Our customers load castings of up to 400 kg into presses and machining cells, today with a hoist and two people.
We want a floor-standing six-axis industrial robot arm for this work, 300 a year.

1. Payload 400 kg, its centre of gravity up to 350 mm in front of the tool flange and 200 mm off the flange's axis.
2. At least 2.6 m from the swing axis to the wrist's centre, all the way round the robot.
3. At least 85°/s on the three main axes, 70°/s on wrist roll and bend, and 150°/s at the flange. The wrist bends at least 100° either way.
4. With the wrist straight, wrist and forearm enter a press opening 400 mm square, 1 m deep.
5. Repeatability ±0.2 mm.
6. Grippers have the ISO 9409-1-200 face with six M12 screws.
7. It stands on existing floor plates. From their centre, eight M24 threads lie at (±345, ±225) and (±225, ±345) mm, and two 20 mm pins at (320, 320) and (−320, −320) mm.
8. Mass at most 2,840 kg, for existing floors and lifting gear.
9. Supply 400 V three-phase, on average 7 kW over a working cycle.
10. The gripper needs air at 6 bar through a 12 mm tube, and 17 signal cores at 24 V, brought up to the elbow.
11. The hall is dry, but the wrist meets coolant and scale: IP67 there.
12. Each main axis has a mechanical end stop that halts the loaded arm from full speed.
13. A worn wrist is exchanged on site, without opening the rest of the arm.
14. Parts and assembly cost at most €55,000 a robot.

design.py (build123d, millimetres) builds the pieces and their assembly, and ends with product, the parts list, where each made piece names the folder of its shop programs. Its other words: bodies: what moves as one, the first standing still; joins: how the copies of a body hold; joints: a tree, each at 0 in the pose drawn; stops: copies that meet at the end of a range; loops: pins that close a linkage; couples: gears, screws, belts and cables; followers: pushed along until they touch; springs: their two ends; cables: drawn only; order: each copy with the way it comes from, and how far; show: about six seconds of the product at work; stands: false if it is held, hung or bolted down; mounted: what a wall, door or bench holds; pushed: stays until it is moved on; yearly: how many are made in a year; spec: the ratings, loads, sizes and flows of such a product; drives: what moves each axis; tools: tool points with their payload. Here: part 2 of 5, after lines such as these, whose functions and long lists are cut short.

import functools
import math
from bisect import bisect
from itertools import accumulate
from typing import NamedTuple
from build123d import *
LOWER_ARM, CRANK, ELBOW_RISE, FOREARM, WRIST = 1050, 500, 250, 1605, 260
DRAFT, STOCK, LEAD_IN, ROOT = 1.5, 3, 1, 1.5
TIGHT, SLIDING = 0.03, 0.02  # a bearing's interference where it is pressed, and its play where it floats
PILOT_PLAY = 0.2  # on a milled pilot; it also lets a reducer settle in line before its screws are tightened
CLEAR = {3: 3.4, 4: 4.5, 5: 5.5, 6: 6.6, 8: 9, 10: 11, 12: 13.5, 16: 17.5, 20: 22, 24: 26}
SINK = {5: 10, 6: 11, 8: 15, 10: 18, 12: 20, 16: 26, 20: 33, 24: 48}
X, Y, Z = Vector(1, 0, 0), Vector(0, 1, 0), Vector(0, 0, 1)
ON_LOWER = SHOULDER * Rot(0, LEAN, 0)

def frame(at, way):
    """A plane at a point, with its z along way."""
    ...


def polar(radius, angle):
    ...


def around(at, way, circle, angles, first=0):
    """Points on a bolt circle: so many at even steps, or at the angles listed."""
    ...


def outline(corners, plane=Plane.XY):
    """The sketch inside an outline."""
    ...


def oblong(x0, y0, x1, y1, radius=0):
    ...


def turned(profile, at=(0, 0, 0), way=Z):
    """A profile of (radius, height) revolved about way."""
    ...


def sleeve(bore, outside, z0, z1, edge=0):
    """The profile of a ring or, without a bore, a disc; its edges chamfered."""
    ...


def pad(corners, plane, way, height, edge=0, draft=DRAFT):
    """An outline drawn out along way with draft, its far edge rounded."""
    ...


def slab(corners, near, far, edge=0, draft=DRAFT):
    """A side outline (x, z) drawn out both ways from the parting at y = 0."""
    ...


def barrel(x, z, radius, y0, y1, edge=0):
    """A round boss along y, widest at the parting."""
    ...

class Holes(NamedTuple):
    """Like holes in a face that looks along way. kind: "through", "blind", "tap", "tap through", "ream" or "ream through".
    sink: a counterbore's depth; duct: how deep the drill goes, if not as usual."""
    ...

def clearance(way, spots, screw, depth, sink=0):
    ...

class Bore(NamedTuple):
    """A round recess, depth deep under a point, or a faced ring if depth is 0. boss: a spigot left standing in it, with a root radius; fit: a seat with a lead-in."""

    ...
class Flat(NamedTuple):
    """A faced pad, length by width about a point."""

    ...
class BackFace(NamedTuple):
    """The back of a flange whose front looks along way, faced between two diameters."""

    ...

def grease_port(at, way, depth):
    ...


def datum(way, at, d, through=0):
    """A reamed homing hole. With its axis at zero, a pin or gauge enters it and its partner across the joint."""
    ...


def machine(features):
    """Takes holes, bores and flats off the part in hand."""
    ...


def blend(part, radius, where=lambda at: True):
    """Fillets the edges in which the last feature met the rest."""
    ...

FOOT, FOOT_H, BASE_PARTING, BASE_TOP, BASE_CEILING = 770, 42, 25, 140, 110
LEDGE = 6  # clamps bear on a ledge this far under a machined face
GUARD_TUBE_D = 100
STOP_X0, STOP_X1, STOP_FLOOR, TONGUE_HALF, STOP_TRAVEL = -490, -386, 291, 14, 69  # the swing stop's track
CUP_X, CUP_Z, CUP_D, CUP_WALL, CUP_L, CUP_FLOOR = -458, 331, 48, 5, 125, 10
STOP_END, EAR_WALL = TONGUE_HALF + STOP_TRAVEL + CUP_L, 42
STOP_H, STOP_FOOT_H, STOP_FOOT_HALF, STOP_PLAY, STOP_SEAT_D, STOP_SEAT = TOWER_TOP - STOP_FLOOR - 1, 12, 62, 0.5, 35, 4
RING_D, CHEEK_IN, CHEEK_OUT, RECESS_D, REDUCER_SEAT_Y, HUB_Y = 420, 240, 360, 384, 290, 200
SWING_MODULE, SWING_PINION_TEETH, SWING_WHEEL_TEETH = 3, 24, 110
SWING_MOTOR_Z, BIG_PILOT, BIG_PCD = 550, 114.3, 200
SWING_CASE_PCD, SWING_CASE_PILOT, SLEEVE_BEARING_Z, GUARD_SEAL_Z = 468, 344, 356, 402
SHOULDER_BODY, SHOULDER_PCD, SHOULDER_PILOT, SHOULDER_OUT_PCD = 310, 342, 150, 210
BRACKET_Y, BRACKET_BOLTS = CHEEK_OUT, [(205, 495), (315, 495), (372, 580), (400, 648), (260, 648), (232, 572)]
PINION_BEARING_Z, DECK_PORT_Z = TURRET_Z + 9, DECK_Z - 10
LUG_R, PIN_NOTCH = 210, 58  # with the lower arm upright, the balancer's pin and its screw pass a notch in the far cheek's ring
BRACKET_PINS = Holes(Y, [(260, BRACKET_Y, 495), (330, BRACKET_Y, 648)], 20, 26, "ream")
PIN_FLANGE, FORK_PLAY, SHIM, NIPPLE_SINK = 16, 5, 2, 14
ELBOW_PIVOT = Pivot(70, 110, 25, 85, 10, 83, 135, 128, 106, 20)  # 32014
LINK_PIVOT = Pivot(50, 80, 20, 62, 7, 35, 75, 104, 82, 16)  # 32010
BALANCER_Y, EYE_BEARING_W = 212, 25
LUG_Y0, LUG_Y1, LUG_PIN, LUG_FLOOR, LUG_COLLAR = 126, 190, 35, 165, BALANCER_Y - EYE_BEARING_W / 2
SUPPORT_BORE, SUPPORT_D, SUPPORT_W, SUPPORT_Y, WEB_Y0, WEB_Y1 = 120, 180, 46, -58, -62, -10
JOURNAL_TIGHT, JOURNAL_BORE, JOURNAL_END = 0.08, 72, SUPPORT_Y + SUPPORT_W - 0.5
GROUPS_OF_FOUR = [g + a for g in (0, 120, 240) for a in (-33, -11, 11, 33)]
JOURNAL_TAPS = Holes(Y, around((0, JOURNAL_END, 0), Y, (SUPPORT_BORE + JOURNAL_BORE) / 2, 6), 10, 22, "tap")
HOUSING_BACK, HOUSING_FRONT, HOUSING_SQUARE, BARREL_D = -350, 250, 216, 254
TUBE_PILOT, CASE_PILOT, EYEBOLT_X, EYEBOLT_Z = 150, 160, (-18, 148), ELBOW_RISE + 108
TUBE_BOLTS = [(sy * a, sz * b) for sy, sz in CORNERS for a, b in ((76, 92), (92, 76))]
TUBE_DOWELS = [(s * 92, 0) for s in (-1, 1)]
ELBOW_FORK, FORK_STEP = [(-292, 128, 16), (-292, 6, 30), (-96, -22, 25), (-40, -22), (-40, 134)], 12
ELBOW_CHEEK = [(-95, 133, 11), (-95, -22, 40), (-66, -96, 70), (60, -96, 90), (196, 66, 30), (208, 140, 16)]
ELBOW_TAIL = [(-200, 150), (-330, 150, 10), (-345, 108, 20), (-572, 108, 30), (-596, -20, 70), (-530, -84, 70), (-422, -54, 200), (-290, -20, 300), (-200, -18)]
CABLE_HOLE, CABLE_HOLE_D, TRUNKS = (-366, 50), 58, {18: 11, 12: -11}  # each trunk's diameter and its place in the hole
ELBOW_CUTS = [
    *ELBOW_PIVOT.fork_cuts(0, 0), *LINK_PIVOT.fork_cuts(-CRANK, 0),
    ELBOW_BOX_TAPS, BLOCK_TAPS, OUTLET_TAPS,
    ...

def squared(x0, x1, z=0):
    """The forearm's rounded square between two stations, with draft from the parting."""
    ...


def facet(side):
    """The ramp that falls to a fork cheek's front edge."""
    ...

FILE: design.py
@functools.cache
def elbow_skin():
    axis, r = (0, 0, ELBOW_RISE), BARREL_D / 2
    with BuildPart(mode=Mode.PRIVATE) as skin:
        add(squared(-195, HOUSING_FRONT + STOCK, ELBOW_RISE))
        add(turned([(0, HOUSING_BACK - STOCK), (r, HOUSING_BACK - STOCK), (r, -205, 25), (100, -165), (0, -165)], axis, X))
        add(slab(ELBOW_FORK, ELBOW_PIVOT.fork - FORK_STEP, ELBOW_PIVOT.fork - FORK_STEP, 10))
        add(slab(ELBOW_CHEEK, ELBOW_PIVOT.fork, ELBOW_PIVOT.fork, 7))
        add(slab(oblong(-225, 20, -135, 50, 12), ELBOW_PIVOT.fork - 4, ELBOW_PIVOT.fork - 4, 4))  # ledge
        add([facet(s) for s in (-1, 1)], mode=Mode.SUBTRACT)
        add(slab(oblong(-280, 100, 200, 200, 14), 100, 100))
        add(slab(ELBOW_TAIL, LINK_PIVOT.fork, LINK_PIVOT.fork, 6))
        blend(skin, 5)
    return skin.part


@functools.cache
def elbow_rooms():
    """The way for the three shafts, the forks' slots and the cable hole."""
    shafts = turned([(0, -420), (70, -420), (CASE_PILOT / 2 - STOCK, -360), (CASE_PILOT / 2 - STOCK, -318, 6), (108, -312, 12), (108, -220, 20), (80, -175, 20), (80, 195, 20), (TUBE_PILOT / 2 - STOCK, 210, 10),
                     (TUBE_PILOT / 2 - STOCK, 260), (66, 320), (0, 320)], (0, 0, ELBOW_RISE), X)
    fork = slab([(-262, -160), (-262, 112, 25), (120, 112, 60), (270, 40), (270, -160)], ELBOW_PIVOT.eye + FORK_PLAY, ELBOW_PIVOT.eye + FORK_PLAY, 10)
    tail = slab([(-660, -150), (-660, 80), (-440, 80, 40), (-395, -10, 40), (-300, -50), (-300, -150)], LINK_PIVOT.eye + FORK_PLAY, LINK_PIVOT.eye + FORK_PLAY, 8)
    with BuildPart(mode=Mode.PRIVATE) as rooms:
        add([fork, tail, barrel(0, 0, 41, -180, 180), barrel(-CRANK, 0, 29, -120, 120), barrel(*CABLE_HOLE, CABLE_HOLE_D / 2, -120, 120)])
        add(slab([(-350, 34, 10), (-340, 84, 15), (-210, 100, 40), (-160, 138, 20), (150, 138, 15), (160, 40), (-200, 20)], 46, 46, 12))
    return [shafts, rooms.part]


def make_elbow_housing():
    with BuildPart() as housing:
        add(elbow_skin())
        for room in elbow_rooms():
            add(room, mode=Mode.SUBTRACT)
        machine(ELBOW_CUTS)
    return housing.part


WRIST_MODULE, WRIST_PINION_TEETH, WRIST_WHEEL_TEETH = 2.5, 40, 80
WRIST_CENTRES = WRIST_MODULE * (WRIST_PINION_TEETH + WRIST_WHEEL_TEETH) / 2
MOTOR_ANGLES = {"R": 90, "B": 195, "T": -15}
MOTOR_AT = {axis: polar(WRIST_CENTRES, angle) for axis, angle in MOTOR_ANGLES.items()}
LOBE, CASE_BACK, CASE_FLOOR, MOTOR_FACE, SMALL_PILOT, SMALL_PCD = 158, -485, -401, -505, 110, 165
PLATE_BOLTS = [*(polar(117.5, a) for a in (37.5, 142.5, 255, 285)), (0, WRIST_CENTRES + 69), *((MOTOR_AT[a][0] + s * 69, MOTOR_AT[a][1]) for a, s in (("B", -1), ("T", 1)))]
PLATE_TAPS = Holes(-X, [(CASE_BACK, y, z) for y, z in PLATE_BOLTS], 8, 16, "tap")
PLATE_PINS = Holes(-X, around((CASE_BACK, 0, 0), -X, 236, (55, 125)), 8, 11, "ream")
CASE_HOLES = clearance(-X, around((CASE_FLOOR, 0, 0), -X, 186, 8, 22.5), 10, HOUSING_BACK - CASE_FLOOR, sink=16)
GEAR_CASE_CUTS = [
    Flat(-X, (CASE_BACK, 0, 52), 470, 380),
    Bore(-X, (CASE_FLOOR, 0, 0), 140, over=5),
    Bore(-X, (CASE_FLOOR, 0, 0), 115.06, 20, fit=True),  # the ring is bonded in, as a press fit would slacken in warm aluminium
    Bore(-X, (CASE_FLOOR, 0, 0), 100, 38),
    CASE_HOLES, PLATE_TAPS, PLATE_PINS,
    Bore(X, (HOUSING_BACK + 8, 0, 0), BARREL_D + 30, 8, boss=CASE_PILOT - PILOT_PLAY),
]


def trefoil(plane, grow=0):
    """The three motor lobes round the wheels."""
    with BuildSketch(plane) as sketch:
        Circle(BARREL_D / 2 + 1 + grow)
        with Locations(*MOTOR_AT.values()):
            RectangleRounded(LOBE + 2 * grow, LOBE + 2 * grow, 22 + grow)
        fillet([v for v in sketch.vertices() if abs(math.hypot(v.X, v.Y) - BARREL_D / 2 - 1 - grow) < 0.01], 11 - grow)
    return sketch.sketch


@functools.cache
def gear_case_skin():
    with BuildPart(mode=Mode.PRIVATE) as skin:
        extrude(trefoil(Plane.YZ.offset(CASE_BACK - STOCK), 1), 160, taper=1)
        add(turned([(0, -500), (300, -500), (300, -405), (BARREL_D / 2 + 3, HOUSING_BACK + STOCK), (84, HOUSING_BACK + STOCK), (83, HOUSING_BACK + 8 + STOCK), (0, HOUSING_BACK + 8 + STOCK)], way=X), mode=Mode.INTERSECT)
    return skin.part


@functools.cache
def gear_case_rooms():
    """Room for the wheels and pinions."""
    with BuildPart(mode=Mode.PRIVATE) as room:
        add(turned([(0, -540), (106, -540), (109, CASE_BACK - STOCK), (107, CASE_FLOOR - 2, 4), (47, CASE_FLOOR - 2), (45, -300), (0, -300)], way=X))
        add([turned([(0, -540), (58, -540), (60, CASE_BACK - STOCK), (58, CASE_FLOOR - 1, 4), (0, CASE_FLOOR - 1)], (0, y, z), X) for y, z in MOTOR_AT.values()])
    return [room.part]


def make_gear_case():
    with BuildPart() as case:
        add(gear_case_skin())
        add(gear_case_rooms(), mode=Mode.SUBTRACT)
        machine(GEAR_CASE_CUTS)
    return case.part


WRIST_BODY_D, WRIST_FLANGE_D, WRIST_PCD, WRIST_OUT_PCD, WRIST_PILOT = 224, 280, 254, 140, 112  # reducers of R and B
WRIST_FLANGE_Z0, WRIST_FLANGE_Z1, WRIST_REDUCER_L, ROLL_FACE, BEND_FACE = 62, 92, 110, -270, 62
TUBE_END, TUBE_FLANGE, TUBE_RIM, TUBE_PADS_X, TUBE_PAD_Z = FOREARM + ROLL_FACE - WRIST_FLANGE_Z1, 24, 142, (935, 1065), 100
TUBE_HOLES = clearance(-X, [(HOUSING_FRONT, y, z) for y, z in TUBE_BOLTS], 12, TUBE_FLANGE)
ROLL_CASE_TAPS = Holes(X, around((TUBE_END, 0, 0), X, WRIST_PCD, 12, 15), 12, 24, "tap")
# A bulkhead with a lip seal closes R's grease chamber behind the reducer. It is filled by the nipple below and vents by the plug on top.
BULKHEAD_X0, BULKHEAD_X1, ROLL_SLEEVE_D, ROLL_SEAL_D, ROLL_SEAL_W = 1176, 1198, 75, 100, 10
REST_X0, REST_D, BULKHEAD_NECK = 1150, 62, 84  # R's tube lies in a bored neck behind the bulkhead while the wrist is off
ROLL_PORT, ROLL_NIPPLE = (grease_port([(BULKHEAD_X1 + 15, 0, s * (TUBE_RIM - 2))], Z * s, 31) for s in (1, -1))
WRIST_DATUM = 8  # a gauge bar with four pins, laid on the forearm, the wrist's flange, the bend housing and the tool flange, homes R, B and T
TUBE_CUTS = [
    Bore(-X, (HOUSING_FRONT - 12, 0, 0), 290, 12, boss=TUBE_PILOT - PILOT_PLAY), TUBE_HOLES,
    Holes(-X, [(HOUSING_FRONT, y, z) for y, z in TUBE_DOWELS], 12, 13, "ream"),
    BackFace(-X, (HOUSING_FRONT + TUBE_FLANGE, 0, 0), 214, 290),
    Bore(X, (TUBE_END, 0, 0), WRIST_FLANGE_D + 10),
    Bore(X, (TUBE_END, 0, 0), WRIST_BODY_D + PILOT_PLAY, 22, fit=True), ROLL_CASE_TAPS,
    Bore(X, (BULKHEAD_X1, 0, 0), ROLL_SEAL_D + 24),
    Bore(X, (BULKHEAD_X1, 0, 0), ROLL_SEAL_D, ROLL_SEAL_W, fit=True),
    Bore(X, (BULKHEAD_X0, 0, 0), REST_D, BULKHEAD_X0 - REST_X0),
    *[cut for port in (ROLL_PORT, ROLL_NIPPLE) for cut in (Bore(port.way, port.spots[0], 20), port)],
    datum(Z, (TUBE_END - 13, 0, TUBE_RIM), WRIST_DATUM),
    *[Flat(Z, (x, 0, TUBE_PAD_Z), 40, 110) for x in TUBE_PADS_X],
    Holes(Z, [(x, s * 30, TUBE_PAD_Z) for x in TUBE_PADS_X for s in (-1, 1)], 8, 12, "tap"),
]


@functools.cache
def tube_skin():
    rim, back = TUBE_RIM, HOUSING_FRONT - STOCK
    with BuildPart(mode=Mode.PRIVATE) as skin:
        add(turned([(0, back - 12), (TUBE_PILOT / 2 + STOCK, back - 12), (TUBE_PILOT / 2 + STOCK, back + 4), (101, back + 4), (100, 420, 500), (93, 800, 500), (93, 1125, 70), (rim, 1198, 14),
                    (rim, TUBE_END - LEDGE), (rim - LEDGE, TUBE_END - LEDGE), (rim - LEDGE, TUBE_END + STOCK), (0, TUBE_END + STOCK)], way=X))
        add(squared(back, HOUSING_FRONT + TUBE_FLANGE + STOCK))
        blend(skin, 3, lambda at: at.X > HOUSING_FRONT)
        add([slab(oblong(x0, -24, x1, 24, 14), half, half, 5, 4) for x0, x1, half in ((290, 420, 108), (735, 860, 102))])
        blend(skin, 6)
        add([slab([(x - 26, 60), (x + 26, 60), (x + 13, TUBE_PAD_Z + STOCK + 1, 5), (x - 13, TUBE_PAD_Z + STOCK + 1, 5)], 45, 45) for x in TUBE_PADS_X])
    return skin.part


def tube_rooms():
    seat, neck, rest, front = WRIST_BODY_D / 2 - STOCK, BULKHEAD_NECK / 2, REST_D / 2 - STOCK, BULKHEAD_X1 + STOCK
    return [turned([(0, 160), (56, 160), (60, 230), (60, 280, 10), (80, 305, 20), (75, 800), (75, REST_X0 - 44, 30), (rest, REST_X0 + STOCK), (rest, BULKHEAD_X0 - STOCK), (neck, BULKHEAD_X0 - STOCK, 3), (neck, front),
                    (seat, front, 5), (seat, TUBE_END + 10), (seat - 6, TUBE_END + 90), (0, TUBE_END + 90)], way=X)]


def make_forearm_tube():
    with BuildPart() as tube:
        add(tube_skin())
        add(tube_rooms(), mode=Mode.SUBTRACT)
        machine(TUBE_CUTS)
    return tube.part


# ================================================================ wrist castings
KNUCKLE_R, CARTRIDGE_PILOT, CARTRIDGE_D, CARTRIDGE_PCD, CARTRIDGE_TOP = 66, 60, 90, 74, 98
CROSS_TEETH, BIG_MITRE_BACK, SMALL_MITRE_BACK = 46, 71, 42
CROSS_X = WRIST_MODULE * CROSS_TEETH
FORK_IN, SIDE_CASE_R, SIDE_CASE_TOP = BEND_FACE + 4, 79, 130
FRONT_SEAT = FORK_IN + 10  # the front cartridge's flange lies above the fork's gap, so that the gear case stays closed
# A lip seal runs on the rear cartridge, outside the fork's bearing, and closes the gear case at the axis of B
FORK_SEAL_D, FORK_SEAL_W, FORK_SEAL_Y = 110, 12, FORK_IN + 5
FORK_BEARING_Y = FORK_SEAL_Y + FORK_SEAL_W + 1
NECK_BLEND, KNUCKLE_ROOT, FORK_ROOT = 10, 12, 12  # the payload's moment passes these corners both ways
TOOL_FACE, TOOL_BODY_D, TOOL_FLANGE_D, TOOL_PCD, TOOL_OUT_PCD, TOOL_PILOT = 230, 180, 230, 206, 92, 60  # reducer of T
TOOL_SEAT, TOOL_BACK, DRUM_FACE = 198, 164, BEND_FACE + WRIST_FLANGE_Z0
ROLL_OUT_TAPS = Holes(-X, around((ROLL_FACE, 0, 0), -X, WRIST_OUT_PCD, GROUPS_OF_FOUR), 12, 20, "tap")
BEND_OUT_TAPS = Holes(-Y, around((0, -BEND_FACE, 0), -Y, WRIST_OUT_PCD, GROUPS_OF_FOUR), 12, 20, "tap")
CARRIER_DOWELS = (60, 180)  # between the screws; they clock each wrist reducer's output and keep it from slipping in a hard stop
ROLL_OUT_PINS, BEND_OUT_PINS = (Holes(way, around(at, way, WRIST_OUT_PCD, CARRIER_DOWELS), 12, 13, "ream") for at, way in (((ROLL_FACE, 0, 0), -X), ((0, -BEND_FACE, 0), -Y)))
CARTRIDGE_TAPS = [Holes(Y, around((x, y, 0), Y, CARTRIDGE_PCD, 4, 45), 6, 12, "tap") for x, y in ((0, BEND_FACE), (CROSS_X, FRONT_SEAT))]
NECK_FLANGE_R, NOSE_R = 105, TOOL_FLANGE_D / 2 + 1
WRIST_BODY_DATUM, BEND_DATUM = datum(Z, (ROLL_FACE + 9, 0, NECK_FLANGE_R), WRIST_DATUM), datum(Z, (TOOL_SEAT - 20, 0, NOSE_R), WRIST_DATUM)
NECK_SEAT, NECK_CORED = Bore(-X, (-BIG_MITRE_BACK - 27, 0, 0), 68 + SLIDING, 27), 64
ROLL_RECESS = 6  # 1 deeper than the reducer's pilot, so that the bolting faces alone close
KNUCKLE_PORT = grease_port([(KNUCKLE_R - 4, 0, 0)], X, 12)  # a driver reaches the tool stub's screw through it
WRIST_BODY_CUTS = [
    Bore(-X, (ROLL_FACE, 0, 0), 220),
    Bore(-X, (ROLL_FACE, 0, 0), WRIST_PILOT + PILOT_PLAY, ROLL_RECESS, fit=True),
    Bore(-X, (ROLL_FACE + ROLL_RECESS, 0, 0), 80 + SLIDING, 23, fit=True),
    ROLL_OUT_TAPS, ROLL_OUT_PINS,
    Bore(-Y, (0, -BEND_FACE, 0), 190),
    Bore(-Y, (0, -BEND_FACE, 0), WRIST_PILOT + PILOT_PLAY, 6, fit=True), BEND_OUT_TAPS, BEND_OUT_PINS,
    Bore(Y, (0, BEND_FACE, 0), 140),
    Bore(Y, (0, BEND_FACE, 0), CARTRIDGE_PILOT, 24, fit=True), CARTRIDGE_TAPS[0],
    Bore(X, KNUCKLE_PORT.spots[0], 20), KNUCKLE_PORT,
]


@functools.cache
def wrist_body_skin():
    back, face = ROLL_FACE - STOCK, BEND_FACE + STOCK
    with BuildPart(mode=Mode.PRIVATE) as skin:
        add(turned([(0, back), (NECK_FLANGE_R, back), (NECK_FLANGE_R, -250, 8), (66, -226, 40), (50, -175, 120), (50, -115, 80), (58, -72, 30), (58, -20), (0, -20)], way=X))
        add(turned([(0, -face), (86, -face), (86, -31, 4), (KNUCKLE_R, -29, KNUCKLE_ROOT), (KNUCKLE_R, 0), (KNUCKLE_R - 2, face, 3), (0, face)], way=Y))
        blend(skin, NECK_BLEND)
    return skin.part


@functools.cache
def wrist_body_rooms():
    """Room for the mitre gears and their shafts."""
    with BuildPart(mode=Mode.PRIVATE) as room:
        add(turned([(0, -120), (47, -120), (50, -BEND_FACE), (50, 41, 14), (27, 41), (25, 110), (0, 110)], way=Y))
        add(turned([(0, -330), (33, -330), (36, -270), (36, NECK_SEAT.at[0]), (NECK_CORED / 2, NECK_SEAT.at[0] + 10), (NECK_CORED / 2, -58), (47, -56, 4), (47, -8), (0, -8)], way=X))
    return [room.part]


def make_wrist_body():
    with BuildPart() as body:
        add(wrist_body_skin())
        add(wrist_body_rooms(), mode=Mode.SUBTRACT)
        machine([*WRIST_BODY_CUTS, NECK_SEAT, WRIST_BODY_DATUM])
    return body.part


def stadium(radius):
    return oblong(-radius, -radius, CROSS_X + radius, radius, radius)


SIDE_COVER_BOLTS = [(x + dx, dz) for x, first in ((0, 180), (CROSS_X, 0)) for dx, dz in (polar(71, first + a) for a in (-90, -30, 30, 90))]
SIDE_COVER_TAPS = Holes(Y, [(x, SIDE_CASE_TOP, z) for x, z in SIDE_COVER_BOLTS], 6, 12, "tap")
DRUM_TAPS = Holes(-Y, around((0, -DRUM_FACE, 0), -Y, WRIST_PCD, 12, 15), 12, 22, "tap")
TOOL_CASE_TAPS = Holes(X, around((TOOL_SEAT, 0, 0), X, TOOL_PCD, 12, 15), 10, 15, "tap")
# T's grease enters the front mitre gears' room by a plug on the nose, passes the reducer, and leaves by a plug in the middle of the flange
TOOL_INLET = Holes(Z, [(148, 0, NOSE_R - 5)], 10, 11, "tap", fine=1, duct=80)
BEND_HOUSING_CUTS = [
    Bore(-Y, (0, -DRUM_FACE, 0), WRIST_FLANGE_D + 12),
    Bore(-Y, (0, -DRUM_FACE, 0), WRIST_BODY_D + PILOT_PLAY, 24, fit=True), DRUM_TAPS,
    Flat(Y, (CROSS_X / 2, SIDE_CASE_TOP, 0), 290, 175),
    Bore(Y, (0, CARTRIDGE_TOP - 1, 0), 115 - TIGHT, CARTRIDGE_TOP - 1 - FORK_BEARING_Y, fit=True),
    Bore(Y, (0, FORK_BEARING_Y, 0), FORK_SEAL_D, FORK_BEARING_Y - FORK_SEAL_Y, fit=True),
    Bore(Y, (CROSS_X, CARTRIDGE_TOP, 0), CARTRIDGE_D + 2, CARTRIDGE_TOP - FRONT_SEAT),
    Bore(Y, (CROSS_X, FRONT_SEAT, 0), CARTRIDGE_PILOT, FRONT_SEAT - SMALL_MITRE_BACK + 4, fit=True), CARTRIDGE_TAPS[1], SIDE_COVER_TAPS,
    Bore(X, (TOOL_SEAT, 0, 0), TOOL_FLANGE_D + 10),
    Bore(X, (TOOL_SEAT, 0, 0), TOOL_BODY_D + PILOT_PLAY, TOOL_SEAT - TOOL_BACK + 1, fit=True), TOOL_CASE_TAPS,
    Bore(Z, TOOL_INLET.spots[0], 20), TOOL_INLET,
]


@functools.cache
def bend_housing_skin():
    with BuildPart(mode=Mode.PRIVATE) as skin:
        add(turned([(0, 30), (70, 30), (112, 100, 60), (NOSE_R, 150, 100), (NOSE_R, TOOL_SEAT + STOCK), (0, TOOL_SEAT + STOCK)], way=X))
        add(barrel(0, 0, WRIST_FLANGE_D / 2 + 4, -DRUM_FACE - STOCK, -FORK_IN + 14, 3))
        blend(skin, 12)
        add(pad(stadium(SIDE_CASE_R + 1), Plane.XZ.offset(10 - FORK_IN), Y, SIDE_CASE_TOP + STOCK - FORK_IN + 10))
    return skin.part


@functools.cache
def bend_housing_rooms():
    """The gap in which the wrist body swings; the rooms of the reducers and gears."""
    seat, tool, gears = WRIST_BODY_D / 2, TOOL_BODY_D / 2 - STOCK, TOOL_BACK + 2
    with BuildPart(mode=Mode.PRIVATE) as gap:
        add(slab([(-200, -190), (155, -190), (66, 0, 30), (155, 190), (-200, 190)], FORK_IN, FORK_IN, FORK_ROOT, draft=1))
        add(turned([(0, -180), (seat - 5, -180), (seat - STOCK, -104), (seat + 3, -98), (seat + 3, -FORK_IN + 5), (90, -FORK_IN + 5), (90, -27), (KNUCKLE_R + 4, -25, KNUCKLE_ROOT - 4),
                    (KNUCKLE_R + 4, FORK_IN), (52, FORK_IN), (52, 110), (0, 110)], way=Y))
        add(pad(stadium(63), Plane.XZ.offset(1 - CARTRIDGE_TOP), Y, 80, draft=0.5))
        add(turned([(0, -6), (33, -6, 8), (33, 38), (27, 42), (27, FRONT_SEAT + STOCK), (42, FRONT_SEAT + STOCK), (42, 110), (0, 110)], (CROSS_X, 0, 0), Y))
        add(turned([(0, CROSS_X - 5), (33, CROSS_X - 5), (33, gears), (tool, gears, 3), (tool, TOOL_SEAT + 6), (tool - 4, 260), (0, 260)], way=X))
    return [gap.part]


def make_bend_housing():
    with BuildPart() as housing:
        add(bend_housing_skin())
        add(bend_housing_rooms(), mode=Mode.SUBTRACT)
        machine([*BEND_HOUSING_CUTS, BEND_DATUM])
    return housing.part


# ================================================================ balancer castings
TRUNNION_X, TRUNNION_Z, POT_D, POT_WALL, POT_BACK, POT_FRONT, POT_NOSE = -20, 890, 260, 13, -378, 130, 144
BAND_D, BAND_END = 266, -190
LUG_AT = (ON_LOWER * Pos(-LUG_R, BALANCER_Y, 0)).position
TRUNNION_AT = Vector(TRUNNION_X, BALANCER_Y, TRUNNION_Z)
ROD_REACH = (LUG_AT - TRUNNION_AT).length
ON_BALANCER = Plane(TRUNNION_AT, LUG_AT - TRUNNION_AT, (LUG_AT - TRUNNION_AT).cross(Y)).location
# The springs' 24.5 kN bend the trunnion with 41 MPa at its filleted root, and load the nearer 32020 with 63 kN of the 280 that it bears at rest.
TRUNNION_PIVOT = ELBOW_PIVOT._replace(bore=100, outside=150, width=32, land=120, seal=12, eye=62)
ROD_BUSH_L, WIPER_W = 80, 7
TRUNNION_Y, ROD_BUSH_D, SPRING_SEAT, POT_PILOT = BRACKET_Y + TRUNNION_PIVOT.eye - 2, 48, 106, 226
TRUNNION_SHOULDER = TRUNNION_Y - BALANCER_Y - TRUNNION_PIVOT.eye + TRUNNION_PIVOT.seal + 1
TRUNNION_END = TRUNNION_Y - BALANCER_Y + TRUNNION_PIVOT.eye - TRUNNION_PIVOT.seal - 1 - SHIM
TRUNNION_PILOT, TRUNNION_RECESS = 60, 6  # the cap's rim is a seal's land, so a spigot centres it
POT_COVER_TAPS = Holes(-X, around((POT_BACK, 0, 0), -X, 243, 8, 22.5), 8, 16, "tap")
POT_CUTS = [
    Bore(Y, (0, TRUNNION_END, 0), TRUNNION_PIVOT.bore + 46, TRUNNION_END - TRUNNION_SHOULDER, boss=TRUNNION_PIVOT.bore - SLIDING, root=ROOT),
    Bore(Y, (0, TRUNNION_SHOULDER, 0), TRUNNION_PIVOT.land + 44, 15, boss=TRUNNION_PIVOT.land, over=0),
    Bore(Y, (0, TRUNNION_END, 0), TRUNNION_PILOT, TRUNNION_RECESS, fit=True),
    Holes(Y, [(0, TRUNNION_END - TRUNNION_RECESS, 0)], 20, 36, "tap"),
    Bore(-X, (POT_BACK, 0, 0), BAND_D + 10),
    Bore(-X, (POT_BACK, 0, 0), POT_PILOT, 34, fit=True), POT_COVER_TAPS,
    Bore(X, (POT_NOSE - 4, 0, 0), 100),
    Bore(X, (POT_NOSE - 4, 0, 0), ROD_BUSH_D, ROD_BUSH_L + WIPER_W + 4, fit=True),
]


@functools.cache
def pot_skin():
    land, stub = TRUNNION_PIVOT.land / 2 + STOCK, TRUNNION_PIVOT.bore / 2 + STOCK
    with BuildPart(mode=Mode.PRIVATE) as skin:
        add(turned([(0, POT_BACK - STOCK), (BAND_D / 2, POT_BACK - STOCK), (BAND_D / 2, BAND_END, 4), (POT_D / 2, BAND_END + 5, 4), (POT_D / 2, POT_FRONT - 4, 24), (48, POT_FRONT, 6), (42, POT_NOSE - 1),
                    (0, POT_NOSE - 1)], way=X))
        add(turned([(0, 60), (92, 60), (78, POT_D / 2 + 8, 8), (land + 2, POT_D / 2 + 10, 4), (land, TRUNNION_SHOULDER + STOCK), (stub + 2, TRUNNION_SHOULDER + STOCK), (stub, TRUNNION_END + STOCK),
                    (0, TRUNNION_END + STOCK)], way=Y))
        blend(skin, 12)
    return skin.part


def pot_rooms():
    inner, mouth, boss = POT_D / 2 - POT_WALL, POT_PILOT / 2 - STOCK, POT_NOSE - 6 - WIPER_W - ROD_BUSH_L
    return [turned([(0, -480), (mouth - 6, -480), (mouth, POT_BACK - 10), (mouth, POT_BACK + 26, 8), (inner, POT_BACK + 44, 8), (inner, SPRING_SEAT, 6), (42, SPRING_SEAT, 5), (37, boss), (20, boss), (20, 160), (18, 200), (0, 200)], way=X),
            turned([(0, inner - 10), (24, inner - 10), (20, TRUNNION_END - 62, 14), (0, TRUNNION_END - 62)], way=Y)]


def make_balancer_pot():
    with BuildPart() as pot:
        add(pot_skin())
        add(pot_rooms(), mode=Mode.SUBTRACT)
        machine(POT_CUTS)
    return pot.part


BRACKET_BACK = TRUNNION_X - 115
BRACKET = [(BRACKET_BACK, 1005, 90), (BRACKET_BACK, 830, 110), (172, 458, 30), (340, 458, 25), (420, 596, 25), (440, 682, 25), (232, 700, 120), (160, 830, 200), (70, 1005, 90)]
BRACKET_T, BRACKET_SEAT = 64, [(174, 468, 22), (334, 468, 22), (410, 600, 22), (428, 674, 22), (232, 676, 22)]
BRACKET_HOLES = clearance(Y, [(x, BRACKET_Y + BRACKET_T, z) for x, z in BRACKET_BOLTS], 20, BRACKET_T, sink=21)

BRACKET_CUTS = [Flat(-Y, (302, BRACKET_Y, 572), 290, 236), BRACKET_PINS._replace(way=-Y), *TRUNNION_PIVOT.eye_cuts(TRUNNION_X, TRUNNION_Z, TRUNNION_Y), BRACKET_HOLES]
BRACKET_NIPPLE = Holes(-X, [(BRACKET_BACK + 1, TRUNNION_Y - 11, TRUNNION_Z)], 10, 10, "tap", fine=1, duct=48)  # it feeds the room between the bearings


@functools.cache
def bracket_skin():
    parting, eye = Plane.XZ.offset(-BRACKET_Y - 8), TRUNNION_PIVOT.eye + STOCK
    with BuildPart(mode=Mode.PRIVATE) as skin:
        add([pad(BRACKET, parting, Y, BRACKET_T - 8, 8), pad(BRACKET, parting, -Y, 4)])
        add(pad(BRACKET_SEAT, parting, -Y, 8 + STOCK))
        add(Pos(0, BRACKET_Y + 8, 0) * barrel(TRUNNION_X, TRUNNION_Z, 100, TRUNNION_Y - eye - BRACKET_Y - 8, TRUNNION_Y + eye - BRACKET_Y - 8, 3))
        blend(skin, 3)
    return skin.part


def bracket_rooms():
    return [Pos(0, BRACKET_Y + 8, 0) * barrel(TRUNNION_X, TRUNNION_Z, TRUNNION_PIVOT.outside / 2 - 7, -60, 160)]


def make_balancer_bracket():
    with BuildPart() as bracket:
        add(bracket_skin())
        add(bracket_rooms(), mode=Mode.SUBTRACT)
        machine([*BRACKET_CUTS, BRACKET_NIPPLE])
    return bracket.part


# ================================================================ turned pieces, keys and teeth
FIT, PRESS, PUSH = 0.02, 0.01, 0.005  # off a spigot's radius; on a pressed shaft's radius; off a radius that a bearing is pushed onto
KEYS = {28: (8, 7, 4), 35: (10, 8, 5), 40: (8, 7, 4)}  # ISO 773 width, height and seat depth; the hollow quill takes a small key
# The spur stages at the motors run at up to 15.5 m/s, in semi-fluid grease. Their gears are bought with ground flanks, as the shop has no gear grinder
BACKLASH, RIM_TIGHT = 0.2, 0.06
# The wrist's shafts carry their reversing torque on involute splines of module 1, which centre on their flanks. The most loaded bears 43 MPa at T's peak torque
SPLINE_TEETH, SPLINE_MODULE, SPLINE_PLAY, HOB_ROOM, RELIEF_CORNER = {"T": 18, "B": 38, "R": 58}, 1, 0.03, 12, 2


class Keyway(NamedTuple):
    """A broached keyway toward +x in a bore along z."""

    bore: int
    z0: float
    z1: float

    @property
    def width(self):
        return KEYS[self.bore][0] + 2 * FIT

    @property
    def reach(self):
        return self.bore / 2 + KEYS[self.bore][1] - KEYS[self.bore][2] + 0.3

    def cutters(self):
        return [pad(oblong(0, -self.width / 2, self.reach, self.width / 2), Plane.XY.offset(self.z0), Z, self.z1 - self.z0, draft=0)]


class Keyseat(NamedTuple):
    """A milled seat for a round-ended key, on the +x side of a shaft along z."""

    shaft: int
    z: float
    length: int

    @property
    def width(self):
        return KEYS[self.shaft][0]

    @property
    def depth(self):
        return KEYS[self.shaft][2]

    @property
    def floor(self):
        return frame((self.shaft / 2 - self.depth, 0, self.z), X)

    def cutters(self):
        return [pad(oblong(-self.width / 2, -self.length / 2, self.width / 2, self.length / 2, self.width / 2), self.floor, X, 8, draft=0)]


def half_tooth(module, count, radius, thinned=BACKLASH / 2):
    """Half the angle that an involute tooth takes up at a radius."""
    involute = lambda angle: math.tan(angle) - angle
    pitch, pressure = module * count / 2, math.radians(20)
    return math.degrees((math.pi * module / 2 - thinned) / (2 * pitch) + involute(pressure) - involute(math.acos(min(1, pitch * math.cos(pressure) / radius))))


def toothed(count, flank, foot):
    """An outline of teeth, one toward +x. flank: three points of (radius, half angle), going outward; foot: such a point on the root circle."""
    step, edges = 360 / count, []
    for k in range(count):
        rising, falling = ([polar(r, k * step + s * a) for r, a in flank] for s in (-1, 1))
        before, after, following = (polar(foot[0], k * step + a) for a in (-foot[1], foot[1], step - foot[1]))
        edges += [Edge.make_line(before, rising[0]), Edge.make_three_point_arc(*rising), Edge.make_line(rising[2], falling[2]), Edge.make_three_point_arc(*falling[::-1]), Edge.make_line(falling[0], after),
                  Edge.make_line(after, following)]
    return Wire(edges)


class Teeth(NamedTuple):
    """Involute teeth of 20 degrees about z, with a tooth toward +x. topped: what their tips lack of a full tooth."""

    module: float
    count: int
    z0: float
    z1: float
    thinned: float = BACKLASH / 2
    topped: float = 0

    @property
    def pitch(self):
        return self.module * self.count / 2

    @property
    def tip(self):
        return self.pitch + self.module - self.topped

    @property
    def root(self):
        return self.pitch - 1.25 * self.module

    @property
    def grip(self):
        return self.pitch, 0, (self.z0 + self.z1) / 2

    def cutters(self):
        start = max(self.pitch * math.cos(math.radians(20)), self.root + 0.3 * self.module)
        flank = [(r, half_tooth(self.module, self.count, r, self.thinned)) for r in (start, (start + self.tip) / 2, self.tip + 0.2)]
        gaps = Face(Wire.make_circle(self.tip + 2), [toothed(self.count, flank, (self.root, flank[0][1] + math.degrees(0.2 * self.module / self.root)))])
        return [Solid.extrude(Pos(0, 0, self.z0) * gaps, Z * (self.z1 - self.z0))]


def spline(axis, z0=0, z1=0):
    return Teeth(SPLINE_MODULE, SPLINE_TEETH[axis], z0, z1, SPLINE_PLAY, 0.2)


class SplineHole(NamedTuple):
    """The broached grooves for an axis's spline in a bore along z, one toward +x."""

    axis: str
    z0: float = 0
    z1: float = 0

    @property
    def count(self):
        return SPLINE_TEETH[self.axis]

    @property
    def bore(self):
        return SPLINE_MODULE * (self.count - 1)

    def flank(self, steps=2):
        inner, outer = self.bore / 2 - 0.02, spline(self.axis).tip + 0.2
        return [(r := inner + (outer - inner) * k / steps, half_tooth(SPLINE_MODULE, self.count, r, 0)) for k in range(steps + 1)]

    @property
    def foot(self):
        return self.bore / 2 - 0.3, self.flank()[0][1]

    def cutters(self):
        return [Solid.extrude(Pos(0, 0, self.z0) * Face(toothed(self.count, self.flank(), self.foot)), Z * (self.z1 - self.z0))]


class Groove(NamedTuple):
    """A groove round the outside of a piece along z, with square or round corners."""

    root: float
    z0: float
    z1: float
    corner: float = 0

    def cutters(self):
        r = self.root / 2
        return [turned([(r, self.z0, self.corner), (r + 5, self.z0), (r + 5, self.z1), (r, self.z1, self.corner)])]


class ChipRoom(NamedTuple):
    """A groove in a bore along z, in which a blind broach ends."""

    d: float
    z0: float
    z1: float

    def cutters(self):
        return [turned(sleeve(0, self.d, self.z0, self.z1))]


def splined_end(axis, end, shoulder):
    """A shaft's spline from its end into the relief before its shoulder, in which the hob runs out."""
    way = math.copysign(1, end - shoulder)
    teeth = spline(axis, *sorted((end, shoulder + way * (HOB_ROOM - ROOT))))
    return [Groove(2 * teeth.root - 0.2, *sorted((shoulder, shoulder + way * HOB_ROOM)), RELIEF_CORNER), teeth]


class Turning(NamedTuple):
    """A round piece about z: its profile of (radius, height), and what is cut into it afterwards."""

    profile: list
    cuts: list = []

    def build(self):
        with BuildPart() as piece:
            add(turned(self.profile))
            machine(self.cuts)
        return piece.part


def groove(radius, z0, cord):
    """Profile points, going up, of an O-ring's groove in a spigot."""
    return [(radius, z0), (radius - 0.8 * cord, z0), (radius - 0.8 * cord, z0 + 1.4 * cord), (radius, z0 + 1.4 * cord)]


# ---------------------------------------------------------------- swing drive
GUARD_TOP, SWING_WHEEL_Z, SWING_SLEEVE_TOP = 424, 320, SLEEVE_BEARING_Z + 16
GUARD_TUBE = Turning([(43, BASE_CEILING, -2), (GUARD_TUBE_D / 2 + 4 * PRESS, BASE_CEILING, -1), (GUARD_TUBE_D / 2 + 4 * PRESS, BASE_TOP - 8), (52, BASE_TOP - 8), (52, GUARD_SEAL_Z - 14), (GUARD_TUBE_D / 2, GUARD_SEAL_Z - 12),
                      (GUARD_TUBE_D / 2, GUARD_TOP, -1.5), (43, GUARD_TOP, -2)])
SWING_WHEEL_TEETH_CUT = Teeth(SWING_MODULE, SWING_WHEEL_TEETH, SWING_WHEEL_Z, SWING_WHEEL_Z + 30)
SWING_WHEEL_HOLES = clearance(Z, around((0, 0, SWING_WHEEL_Z + 14), Z, 166, 8), 8, 14)
SWING_WHEEL = Turning([(70, SWING_WHEEL_Z, -1), (SWING_WHEEL_TEETH_CUT.tip, SWING_WHEEL_Z, -0.5), (SWING_WHEEL_TEETH_CUT.tip, SWING_WHEEL_Z + 30, -0.5), (148, SWING_WHEEL_Z + 30, -1), (148, SWING_WHEEL_Z + 14, 2),
                       (70, SWING_WHEEL_Z + 14, -1)], [SWING_WHEEL_HOLES, SWING_WHEEL_TEETH_CUT])
SWING_PINION_TEETH_CUT = Teeth(SWING_MODULE, SWING_PINION_TEETH, SWING_WHEEL_Z - 2, SWING_WHEEL_Z + 32)
SWING_PINION = Turning([(0, PINION_BEARING_Z), (10 + PRESS / 2, PINION_BEARING_Z, -0.5), (10 + PRESS / 2, PINION_BEARING_Z + 12), (13, PINION_BEARING_Z + 12), (13, SWING_WHEEL_Z - 2, 2), (SWING_PINION_TEETH_CUT.tip, SWING_WHEEL_Z - 2, -0.5),
                        (SWING_PINION_TEETH_CUT.tip, SWING_WHEEL_Z + 32, -0.5), (28, SWING_WHEEL_Z + 32, 2), (28, SWING_MOTOR_Z - 10.5, -1), (17.5 + FIT, SWING_MOTOR_Z - 10.5, -1), (17.5 + FIT, SWING_MOTOR_Z - 70),
                        (0, SWING_MOTOR_Z - 70)], [SWING_PINION_TEETH_CUT, Keyway(35, SWING_MOTOR_Z - 60, SWING_MOTOR_Z - 10.5)])


def make_guard_tube():
    return GUARD_TUBE.build()


def make_swing_wheel():
    return SWING_WHEEL.build()


def make_swing_pinion():
    return SWING_PINION.build()


# ---------------------------------------------------------------- shoulder plate, bend cap and tool flange: z runs from the reducer's output face
SHOULDER_FLANGE_Z0, SHOULDER_FLANGE_Z1, SHOULDER_REDUCER_L, SHOULDER_MOTOR_Z = REDUCER_SEAT_Y - HUB_Y, 112, 124, 156
SHOULDER_PLATE_HOLES = clearance(Z, around((0, 0, SHOULDER_MOTOR_Z), Z, SHOULDER_PCD, 16, 11.25), 12, SHOULDER_MOTOR_Z - SHOULDER_FLANGE_Z1, sink=14)
SHOULDER_MOTOR_TAPS = Holes(Z, around((0, 0, SHOULDER_MOTOR_Z), Z, BIG_PCD, 4, 45), 12, 18, "tap")
SHOULDER_PORTS = grease_port(around((0, 0, SHOULDER_MOTOR_Z), Z, 270, 2, 105), Z, SHOULDER_MOTOR_Z - SHOULDER_REDUCER_L - 2)
SHOULDER_PLATE = Turning([(SHOULDER_BODY / 2 + FIT, SHOULDER_FLANGE_Z1, -1), (RECESS_D / 2 - 5, SHOULDER_FLANGE_Z1, -1), (RECESS_D / 2 - 5, SHOULDER_MOTOR_Z, -2), (BIG_PILOT / 2 + FIT, SHOULDER_MOTOR_Z, -1),
                          (BIG_PILOT / 2 + FIT, SHOULDER_REDUCER_L + 2), (SHOULDER_BODY / 2 + FIT, SHOULDER_REDUCER_L + 2)], [SHOULDER_PLATE_HOLES, SHOULDER_MOTOR_TAPS, SHOULDER_PORTS])
BEND_CAP_TOP = 138
BEND_CAP_HOLES = clearance(Z, around((0, 0, BEND_CAP_TOP), Z, WRIST_PCD, 12, 15), 12, BEND_CAP_TOP - WRIST_FLANGE_Z1, sink=34)
BEND_CAP_PORT = grease_port([(0, 0, BEND_CAP_TOP)], Z, 10)
BEND_CAP = Turning([(WRIST_BODY_D / 2 + FIT, WRIST_FLANGE_Z1, -1), (WRIST_FLANGE_D / 2 + 1, WRIST_FLANGE_Z1, -1), (WRIST_FLANGE_D / 2 + 1, 118, 8), (106, BEND_CAP_TOP, 20), (0, BEND_CAP_TOP), (0, BEND_CAP_TOP - 10),
                    (96, BEND_CAP_TOP - 10), (WRIST_BODY_D / 2 + FIT, WRIST_REDUCER_L + 4)], [BEND_CAP_HOLES, BEND_CAP_PORT])
FLANGE_D, FLANGE_T, FLANGE_RIM = 300, WRIST - TOOL_FACE, 22
GROUPS_OF_THREE = [g + a for g in (0, 120, 240) for a in (-30, 0, 30)]
FLANGE_HOLES = clearance(Z, around((0, 0, FLANGE_T - 8), Z, TOOL_OUT_PCD, GROUPS_OF_THREE), 12, FLANGE_T - 8, sink=13)
FLANGE_TAPS = Holes(Z, around((0, 0, FLANGE_T), Z, 200, 6), 12, FLANGE_RIM, "tap through")  # ISO 9409-1-200-6-M12
FLANGE_PINS = Holes(Z, around((0, 0, FLANGE_T), Z, 200, 2, 90), 12, 13, "ream")
TOOL_DOWEL = 60  # the close spigot centres the flange, so one diamond pin clocks it
FLANGE_DOWEL_HOLES = Holes(-Z, around((0, 0, 0), -Z, TOOL_OUT_PCD, [TOOL_DOWEL]), 10, 11, "ream")
FLANGE_DATUM = datum(Y, (0, FLANGE_D / 2, FLANGE_T - FLANGE_RIM / 2), WRIST_DATUM)
FLANGE_WELL = Holes(Z, [(0, 0, FLANGE_T - 8)], 18, FLANGE_T - 4)  # over T's grease outlet
TOOL_FLANGE = Turning([(0, -4), (TOOL_PILOT / 2 - FIT, -4, -1), (TOOL_PILOT / 2 - FIT, 0), (72, 0, -1), (72, FLANGE_T - FLANGE_RIM), (FLANGE_D / 2, FLANGE_T - FLANGE_RIM, -4), (FLANGE_D / 2, FLANGE_T, -1.5),
                       (62.5, FLANGE_T, -1), (62.5, FLANGE_T - 8), (0, FLANGE_T - 8)], [FLANGE_HOLES, FLANGE_TAPS, FLANGE_PINS, FLANGE_DOWEL_HOLES, FLANGE_DATUM, FLANGE_WELL])


def make_shoulder_plate():
    return SHOULDER_PLATE.build()


def make_bend_cap():
    return BEND_CAP.build()


def make_tool_flange():
    return TOOL_FLANGE.build()


# ---------------------------------------------------------------- pins and caps: z runs from the eye's middle toward the far side
def pin_end(pivot):
    return -pivot.fork + pivot.screw + 14


def pin_holes(pivot):
    return clearance(Z, around((0, 0, pivot.fork), Z, pivot.pcd, 4, 45), 8, PIN_FLANGE, sink=9)


def pin_duct(pivot):
    """A sunk nipple's thread, whose hole runs on to a cross hole between the bearings."""
    outlet = pivot.eye - pivot.seat - 3
    return [Holes(Z, [(0, 0, pivot.fork)], 10, NIPPLE_SINK + 9, "tap", NIPPLE_SINK, 10, 1, pivot.fork - outlet + 2), Holes(X, [(pivot.bore / 2, 0, outlet)], 4, pivot.bore / 2 - 3)]


def pivot_pin(pivot):
    cone, seat = pivot.eye - pivot.seal - 1, pivot.fork - PIN_FLANGE
    return Turning([(0, pin_end(pivot)), (pivot.bore / 2 - PUSH, pin_end(pivot), -1.5), (pivot.bore / 2 - PUSH, cone), (pivot.land / 2 - FIT, cone, -1), (pivot.land / 2 - FIT, seat), (pivot.flange / 2, seat, -0.5),
                    (pivot.flange / 2, pivot.fork, -1), (0, pivot.fork)], [Holes(-Z, [(0, 0, pin_end(pivot))], pivot.screw, 2 * pivot.screw, "tap"), pin_holes(pivot), *pin_duct(pivot)])


def pivot_cap(pivot):
    """Its screw draws it hard onto a shim on the pin's end; the shim is chosen to set the bearings' preload."""
    cone, hole, sink = -pivot.eye + pivot.seal + 1, CLEAR[pivot.screw] / 2, SINK[pivot.screw] / 2
    seat, floor = -pivot.fork + pivot.screw + 1, pin_end(pivot) - SHIM
    return Turning([(sink, -pivot.fork, -0.5), (pivot.land / 2 - FIT, -pivot.fork, -1.5), (pivot.land / 2 - FIT, cone, -1), (pivot.bore / 2 + 2 * FIT, cone, -0.5), (pivot.bore / 2 + 2 * FIT, floor), (hole, floor), (hole, seat), (sink, seat)])


TRUNNION_CONE = TRUNNION_PIVOT.eye - TRUNNION_PIVOT.seal - 1
TRUNNION_SPIGOT = TRUNNION_CONE - SHIM - TRUNNION_RECESS + 1
TRUNNION_CAP = Turning([(11, TRUNNION_SPIGOT, -0.5), (TRUNNION_PILOT / 2 - FIT, TRUNNION_SPIGOT, -1), (TRUNNION_PILOT / 2 - FIT, TRUNNION_CONE), (TRUNNION_PIVOT.land / 2 - FIT, TRUNNION_CONE, -1),
                        (TRUNNION_PIVOT.land / 2 - FIT, TRUNNION_CONE + 16, -1.5), (11, TRUNNION_CONE + 16, -0.5)])
JOURNAL_PLATE_T = 12
JOURNAL_PLATE_HOLES = clearance(Z, around((0, 0, JOURNAL_PLATE_T), Z, (SUPPORT_BORE + JOURNAL_BORE) / 2, len(JOURNAL_TAPS.spots)), 10, JOURNAL_PLATE_T)
JOURNAL_PLATE = Turning(sleeve(JOURNAL_BORE, SUPPORT_BORE + 16, 0, JOURNAL_PLATE_T, 1), [JOURNAL_PLATE_HOLES])
WASHER_T = 5
END_WASHER = Turning(sleeve(9, 44, 0, WASHER_T, 0.5))
EYE_R, EYE_SHANK, EYE_W = 42, 62, 34
ROD_PIN_FOOT, ROD_PIN_NECK = LUG_FLOOR + 1, LUG_COLLAR + EYE_BEARING_W
ROD_PIN_SEAT = ROD_PIN_NECK - 3
ROD_PIN = Turning([(CLEAR[12] / 2, ROD_PIN_FOOT), (LUG_PIN / 2 - PRESS, ROD_PIN_FOOT, -1), (LUG_PIN / 2 - PRESS, ROD_PIN_NECK), (21, ROD_PIN_NECK), (21, ROD_PIN_NECK + 5, -1), (SINK[12] / 2, ROD_PIN_NECK + 5, -0.5),
                   (SINK[12] / 2, ROD_PIN_SEAT), (CLEAR[12] / 2, ROD_PIN_SEAT)])


def make_elbow_pin():
    return pivot_pin(ELBOW_PIVOT).build()


def make_link_pin():
    return pivot_pin(LINK_PIVOT).build()


def make_elbow_cap():
    return pivot_cap(ELBOW_PIVOT).build()


def make_link_cap():
    return pivot_cap(LINK_PIVOT).build()


def make_trunnion_cap():
    return TRUNNION_CAP.build()


def make_journal_plate():
    return JOURNAL_PLATE.build()


def make_end_washer():
    return END_WASHER.build()


def make_rod_pin():
    return ROD_PIN.build()


# ---------------------------------------------------------------- balancer's inside: z runs along the rod, from the pin
ROD_D, ROD_THREAD, ROD_PITCH, ROD_RELIEF, ROD_BACK, PISTON_T = 40, 24, 2, 21, -522, 40
SPRING_STEP, SPRING_FREE = 10, 470


class Spring(NamedTuple):
    """One of three nested springs, wound with alternate hands, shot-peened and with ground ends. Each sits on its own step of the piston, and all are squeezed alike."""

    wire: int
    outside: int
    coils: float
    step: int

    @property
    def bore(self):
        return self.outside - 2 * self.wire

    @property
    def seat(self):
        return ROD_BACK - SPRING_STEP * self.step

    @property
    def free(self):
        return SPRING_FREE - SPRING_STEP * (2 - self.step)

    @property
    def fitted(self):
        return SPRING_SEAT - (ROD_REACH + self.seat)

    def build(self):
        return Turning(sleeve(self.bore, self.outside, 0, self.fitted)).build()


# 126 N/mm together: 4 kN with the lower arm upright and 24.5 kN at full reach, where they take 5100 of L's 10000 N m.
OUTER_SPRING, MIDDLE_SPRING, INNER_SPRING = Spring(24, 215, 7.5, 2), Spring(18, 161, 9, 1), Spring(13, 120, 11.5, 0)
ROD_THREADS = [(-EYE_SHANK + 5, -EYE_SHANK + 31), (ROD_BACK - 5, ROD_BACK - PISTON_T - 16)]
BALANCER_ROD = Turning([(0, ROD_THREADS[1][1]), (ROD_THREAD / 2, ROD_THREADS[1][1], -1.5), (ROD_THREAD / 2, ROD_BACK - 5), (ROD_RELIEF / 2, ROD_BACK - 5), (ROD_RELIEF / 2, ROD_BACK), (ROD_D / 2, ROD_BACK, -1), (ROD_D / 2, -EYE_SHANK, -1),
                        (ROD_RELIEF / 2, -EYE_SHANK), (ROD_RELIEF / 2, -EYE_SHANK + 5), (ROD_THREAD / 2, -EYE_SHANK + 5), (ROD_THREAD / 2, ROD_THREADS[0][1], -1.5), (0, ROD_THREADS[0][1])])
PISTON_TAP = Holes(Z, [(0, 0, ROD_BACK)], ROD_THREAD, PISTON_T, "tap through", fine=ROD_PITCH)
PISTON = Turning([(0, ROD_BACK - PISTON_T), (111, ROD_BACK - PISTON_T, -2), (111, OUTER_SPRING.seat, -1), (OUTER_SPRING.bore / 2 - 1.5, OUTER_SPRING.seat),
                  (OUTER_SPRING.bore / 2 - 1.5, MIDDLE_SPRING.seat, -1), (MIDDLE_SPRING.bore / 2 - 1.5, MIDDLE_SPRING.seat), (MIDDLE_SPRING.bore / 2 - 1.5, ROD_BACK, -1), (0, ROD_BACK)], [PISTON_TAP])
POT_COVER_T, POT_COVER_RECESS = 24, 2
POT_COVER_HOLES = clearance(-Z, around((0, 0, POT_BACK - POT_COVER_T), -Z, 243, 8, 22.5), 8, POT_COVER_T, sink=12)
# A jack screw in the cover's thread pushes the rod out and holds the springs while the eye is pinned or unpinned. A plug closes the thread afterwards.
JACK_TAP = Holes(-Z, [(0, 0, POT_BACK - POT_COVER_T)], 20, POT_COVER_T - POT_COVER_RECESS, "tap through", fine=1.5)
POT_COVER = Turning([(0, POT_BACK - POT_COVER_T), (BAND_D / 2 + 1, POT_BACK - POT_COVER_T, 3), (BAND_D / 2 + 1, POT_BACK, -1), ((POT_PILOT - PILOT_PLAY) / 2, POT_BACK), ((POT_PILOT - PILOT_PLAY) / 2, POT_BACK + 5, -1),
                     (105, POT_BACK + 5, -1), (105, POT_BACK - POT_COVER_RECESS, 2), (0, POT_BACK - POT_COVER_RECESS)], [POT_COVER_HOLES, JACK_TAP])
EYE_OUTLINE = [(-EYE_SHANK, -24, 3), (-20, -EYE_R, 40), (EYE_R, -EYE_R, EYE_R), (EYE_R, EYE_R, EYE_R), (-20, EYE_R, 40), (-EYE_SHANK, 24, 3)]
EYE_TAP = Holes(-X, [(-EYE_SHANK, 0, 0)], ROD_THREAD, 36, "tap through", fine=ROD_PITCH)
EYE_BEARING_D = 55  # spherical plain bearing GE35: it takes the pot's skew, and its outer ring slides in the eye to find the rod's plane
EYE_CUTS = [Bore(Z, (0, 0, EYE_W / 2), EYE_BEARING_D + SLIDING, EYE_W + 1, fit=True), EYE_TAP]


def make_balancer_rod():
    return BALANCER_ROD.build()


def make_piston():
    return PISTON.build()


def make_pot_cover():
    return POT_COVER.build()


def make_rod_eye():
    with BuildPart() as eye:
        extrude(outline(EYE_OUTLINE), EYE_W / 2, both=True)
        machine(EYE_CUTS)
    return eye.part


def make_balancer_spring():
    return OUTER_SPRING.build()


def make_middle_spring():
    return MIDDLE_SPRING.build()


def make_inner_spring():
    return INNER_SPRING.build()


# ---------------------------------------------------------------- swing stop's cups and springs: z runs from the track's end toward its middle
# In an overrun a soft steel cup folds up at 200 kN over 77 mm, and so takes 15.4 kJ; S has about 12.6 at full reach, load and speed. It is then changed, with its spring.
# The dog bends with 220 MPa meanwhile, the ear with 200 and the tongue with 620. The swing stop is quenched and tempered to a yield of at least 800.
CUP_TAP = Holes(-Z, [(0, 0, 0)], 8, CUP_FLOOR, "tap through")
STOP_CUP = Turning([(0, 0), (CUP_D / 2, 0, -1.5), (CUP_D / 2, CUP_L, -1), (CUP_D / 2 - CUP_WALL, CUP_L, -1), (CUP_D / 2 - CUP_WALL, CUP_FLOOR), (0, CUP_FLOOR)], [CUP_TAP])


class CentringSpring(NamedTuple):
    """It stands in a cup and in the swing stop's seat, and still presses when the stop is at the other end of its travel."""

    wire: float = 2.5
    outside: float = 34.5
    coils: int = 14
    free: int = 265
    fitted: int = STOP_END - CUP_FLOOR - TONGUE_HALF + STOP_SEAT


STOP_SPRING = CentringSpring()  # 0.87 N/mm


def make_stop_cup():
    return STOP_CUP.build()


def make_stop_spring():
    return Turning(sleeve(STOP_SPRING.outside - 2 * STOP_SPRING.wire, STOP_SPRING.outside, 0, STOP_SPRING.fitted)).build()


# ---------------------------------------------------------------- wrist transfer: z runs along the forearm, from the elbow
WHEEL_W, WHEEL_AT = 20, {"T": -481, "B": -455, "R": -429}
SHAFT_D, SHAFT_BORE = {"T": 20, "B": 40, "R": 60}, {"T": 0, "B": 26, "R": 48}
HUB_END = {"T": WHEEL_AT["B"] + 14, "B": WHEEL_AT["R"] + 18, "R": -360}
MITRE_FRONT, MITRE_SHIM, FUNNEL = 21, 1, 3  # each mitre gear's shim is chosen to set its mesh; the sockets' funnels lead the shafts in
MITRE_BACK = SMALL_MITRE_BACK - MITRE_SHIM
# Each long shaft is bonded into its wheel up to its shoulder, and so held by that wheel's bearings. Its front spline plugs into the wrist with room at its end.
# The wrist comes off and goes on as a whole, on two guide studs; the splines enter one after another, R first, each turned by its motor until it falls in.
QUILL_SHIM, END_ROOM, PLUGGED = 2, 3, {"T": 24, "B": 30, "R": 36}
QUILL_BACK = FOREARM + ROLL_FACE + ROLL_RECESS - 1 + QUILL_SHIM
SOCKET_AT = {"T": QUILL_BACK + 42, "B": QUILL_BACK, "R": FOREARM + ROLL_FACE - WRIST_REDUCER_L - 48}
SHAFT_FROM, SHAFT_TO = {"T": WHEEL_AT["T"], "B": WHEEL_AT["B"] + 16, "R": WHEEL_AT["R"] + 22}, {axis: mouth + PLUGGED[axis] for axis, mouth in SOCKET_AT.items()}
FRONT_SHOULDER = {axis: mouth - HOB_ROOM for axis, mouth in SOCKET_AT.items()}
SHAFT_ENDS = {axis: (splined_end(axis, SHAFT_FROM[axis], HUB_END[axis]), splined_end(axis, SHAFT_TO[axis], FRONT_SHOULDER[axis])) for axis in SHAFT_D}
SMALL_SHAFT, SMALL_SHAFT_L, SHAFT_SHOULDER = 28, 50, 10
WHEEL_SEAT, PINION_SEAT, WHEEL_COLLAR, PINION_W = 150, 58, 3, WHEEL_W + 2  # a ground gear rim is shrunk onto each hub, against a collar
NESTED_PLAY = 0.05  # on a bearing that is bonded into a wheel; the rim takes 0.02 of it


def socket_cuts(axis):
    """The grooves for a long shaft's front spline, from a socket's mouth to its chip room."""
    end = SHAFT_TO[axis] + END_ROOM
    return [ChipRoom(2 * spline(axis).tip + 1.4, end, end + 6), SplineHole(axis, SOCKET_AT[axis] - 1, end + 1)]


def transfer_wheel(axis):
    """Each wheel's hub runs in a bearing that is seated in the next one."""
    z0, z1, end, bore = WHEEL_AT[axis], WHEEL_AT[axis] + WHEEL_W, HUB_END[axis], SplineHole(axis).bore / 2
    seat, collar, web = (WHEEL_SEAT + RIM_TIGHT) / 2, WHEEL_SEAT / 2 + 5, z1 + WHEEL_COLLAR
    rim = [(seat, z0, -1), (seat, z1), (collar, z1, -0.5), (collar, web, -0.5)]
    if axis == "T":
        back, start = CASE_BACK - 14, SHAFT_FROM[axis] - 1
        profile = [(bore, start), (11, start), (11, back), (17.5 + PRESS, back, -0.5), (17.5 + PRESS, CASE_BACK), (21, CASE_BACK), (21, z0), *rim, (21, web), (21, WHEEL_AT["B"]), (17.5 + PRESS, WHEEL_AT["B"]),
                   (17.5 + PRESS, end, -0.5)]
    elif axis == "B":
        back, start, pocket = z0 + 14, z0 + 15, (62 + NESTED_PLAY) / 2
        profile = [(bore, start), (28, start), (28, back), (pocket, back), (pocket, z0, -0.5), *rim, (31.5, web), (31.5, WHEEL_AT["R"]), (27.5 + PRESS, WHEEL_AT["R"]), (27.5 + PRESS, end, -0.5)]
    else:
        back, start, pocket = z0 + 18, z0 + 19, (90 + NESTED_PLAY) / 2
        profile = [(bore, start), (38, start), (38, back), (pocket, back), (pocket, z0, -0.5), *rim, (42, web), (42, CASE_FLOOR), (37.5 + PRESS, CASE_FLOOR), (37.5 + PRESS, end, -1)]
    return Turning([*profile, (bore, end, -1)], [SplineHole(axis, start - 1, end + 1)])


def pinion_z(axis):
    """Where a pinion's teeth begin, from the motor's flange."""
    return WHEEL_AT[axis] - MOTOR_FACE - 1


def transfer_pinion(axis):
    """z runs from the motor's flange. The end washer lies in a counterbore, or on the end."""
    z0, washer, bore, seat, collar = pinion_z(axis), SMALL_SHAFT_L + 1, SMALL_SHAFT / 2 + PRESS, (PINION_SEAT + RIM_TIGHT) / 2, PINION_SEAT / 2 + 4
    end = max(z0 + PINION_W, washer)
    front = [(22.5, end, -0.5), (22.5, washer)] * (end > washer)
    return Turning([(bore, SHAFT_SHOULDER, -0.5), (collar, SHAFT_SHOULDER, -1), (collar, z0, -0.5), (seat, z0), (seat, end, -1), *front, (bore, washer)], [Keyway(SMALL_SHAFT, SHAFT_SHOULDER, washer)])


# A bush in each tube steadies the shaft inside it at mid-length, against whirling. A set screw in its groove keeps it there.
BUSH_L, BUSH_AT, BUSH_PLAY, BUSH_GROOVE, BUSH_SCREW_L = 30, {"B": 470, "R": 520}, 0.3, 1.2, 6
BUSH_TAPS = {axis: Holes(X, [(SHAFT_D[axis] / 2, 0, z)], 5, (SHAFT_D[axis] - SHAFT_BORE[axis]) / 2, "tap through") for axis, z in BUSH_AT.items()}
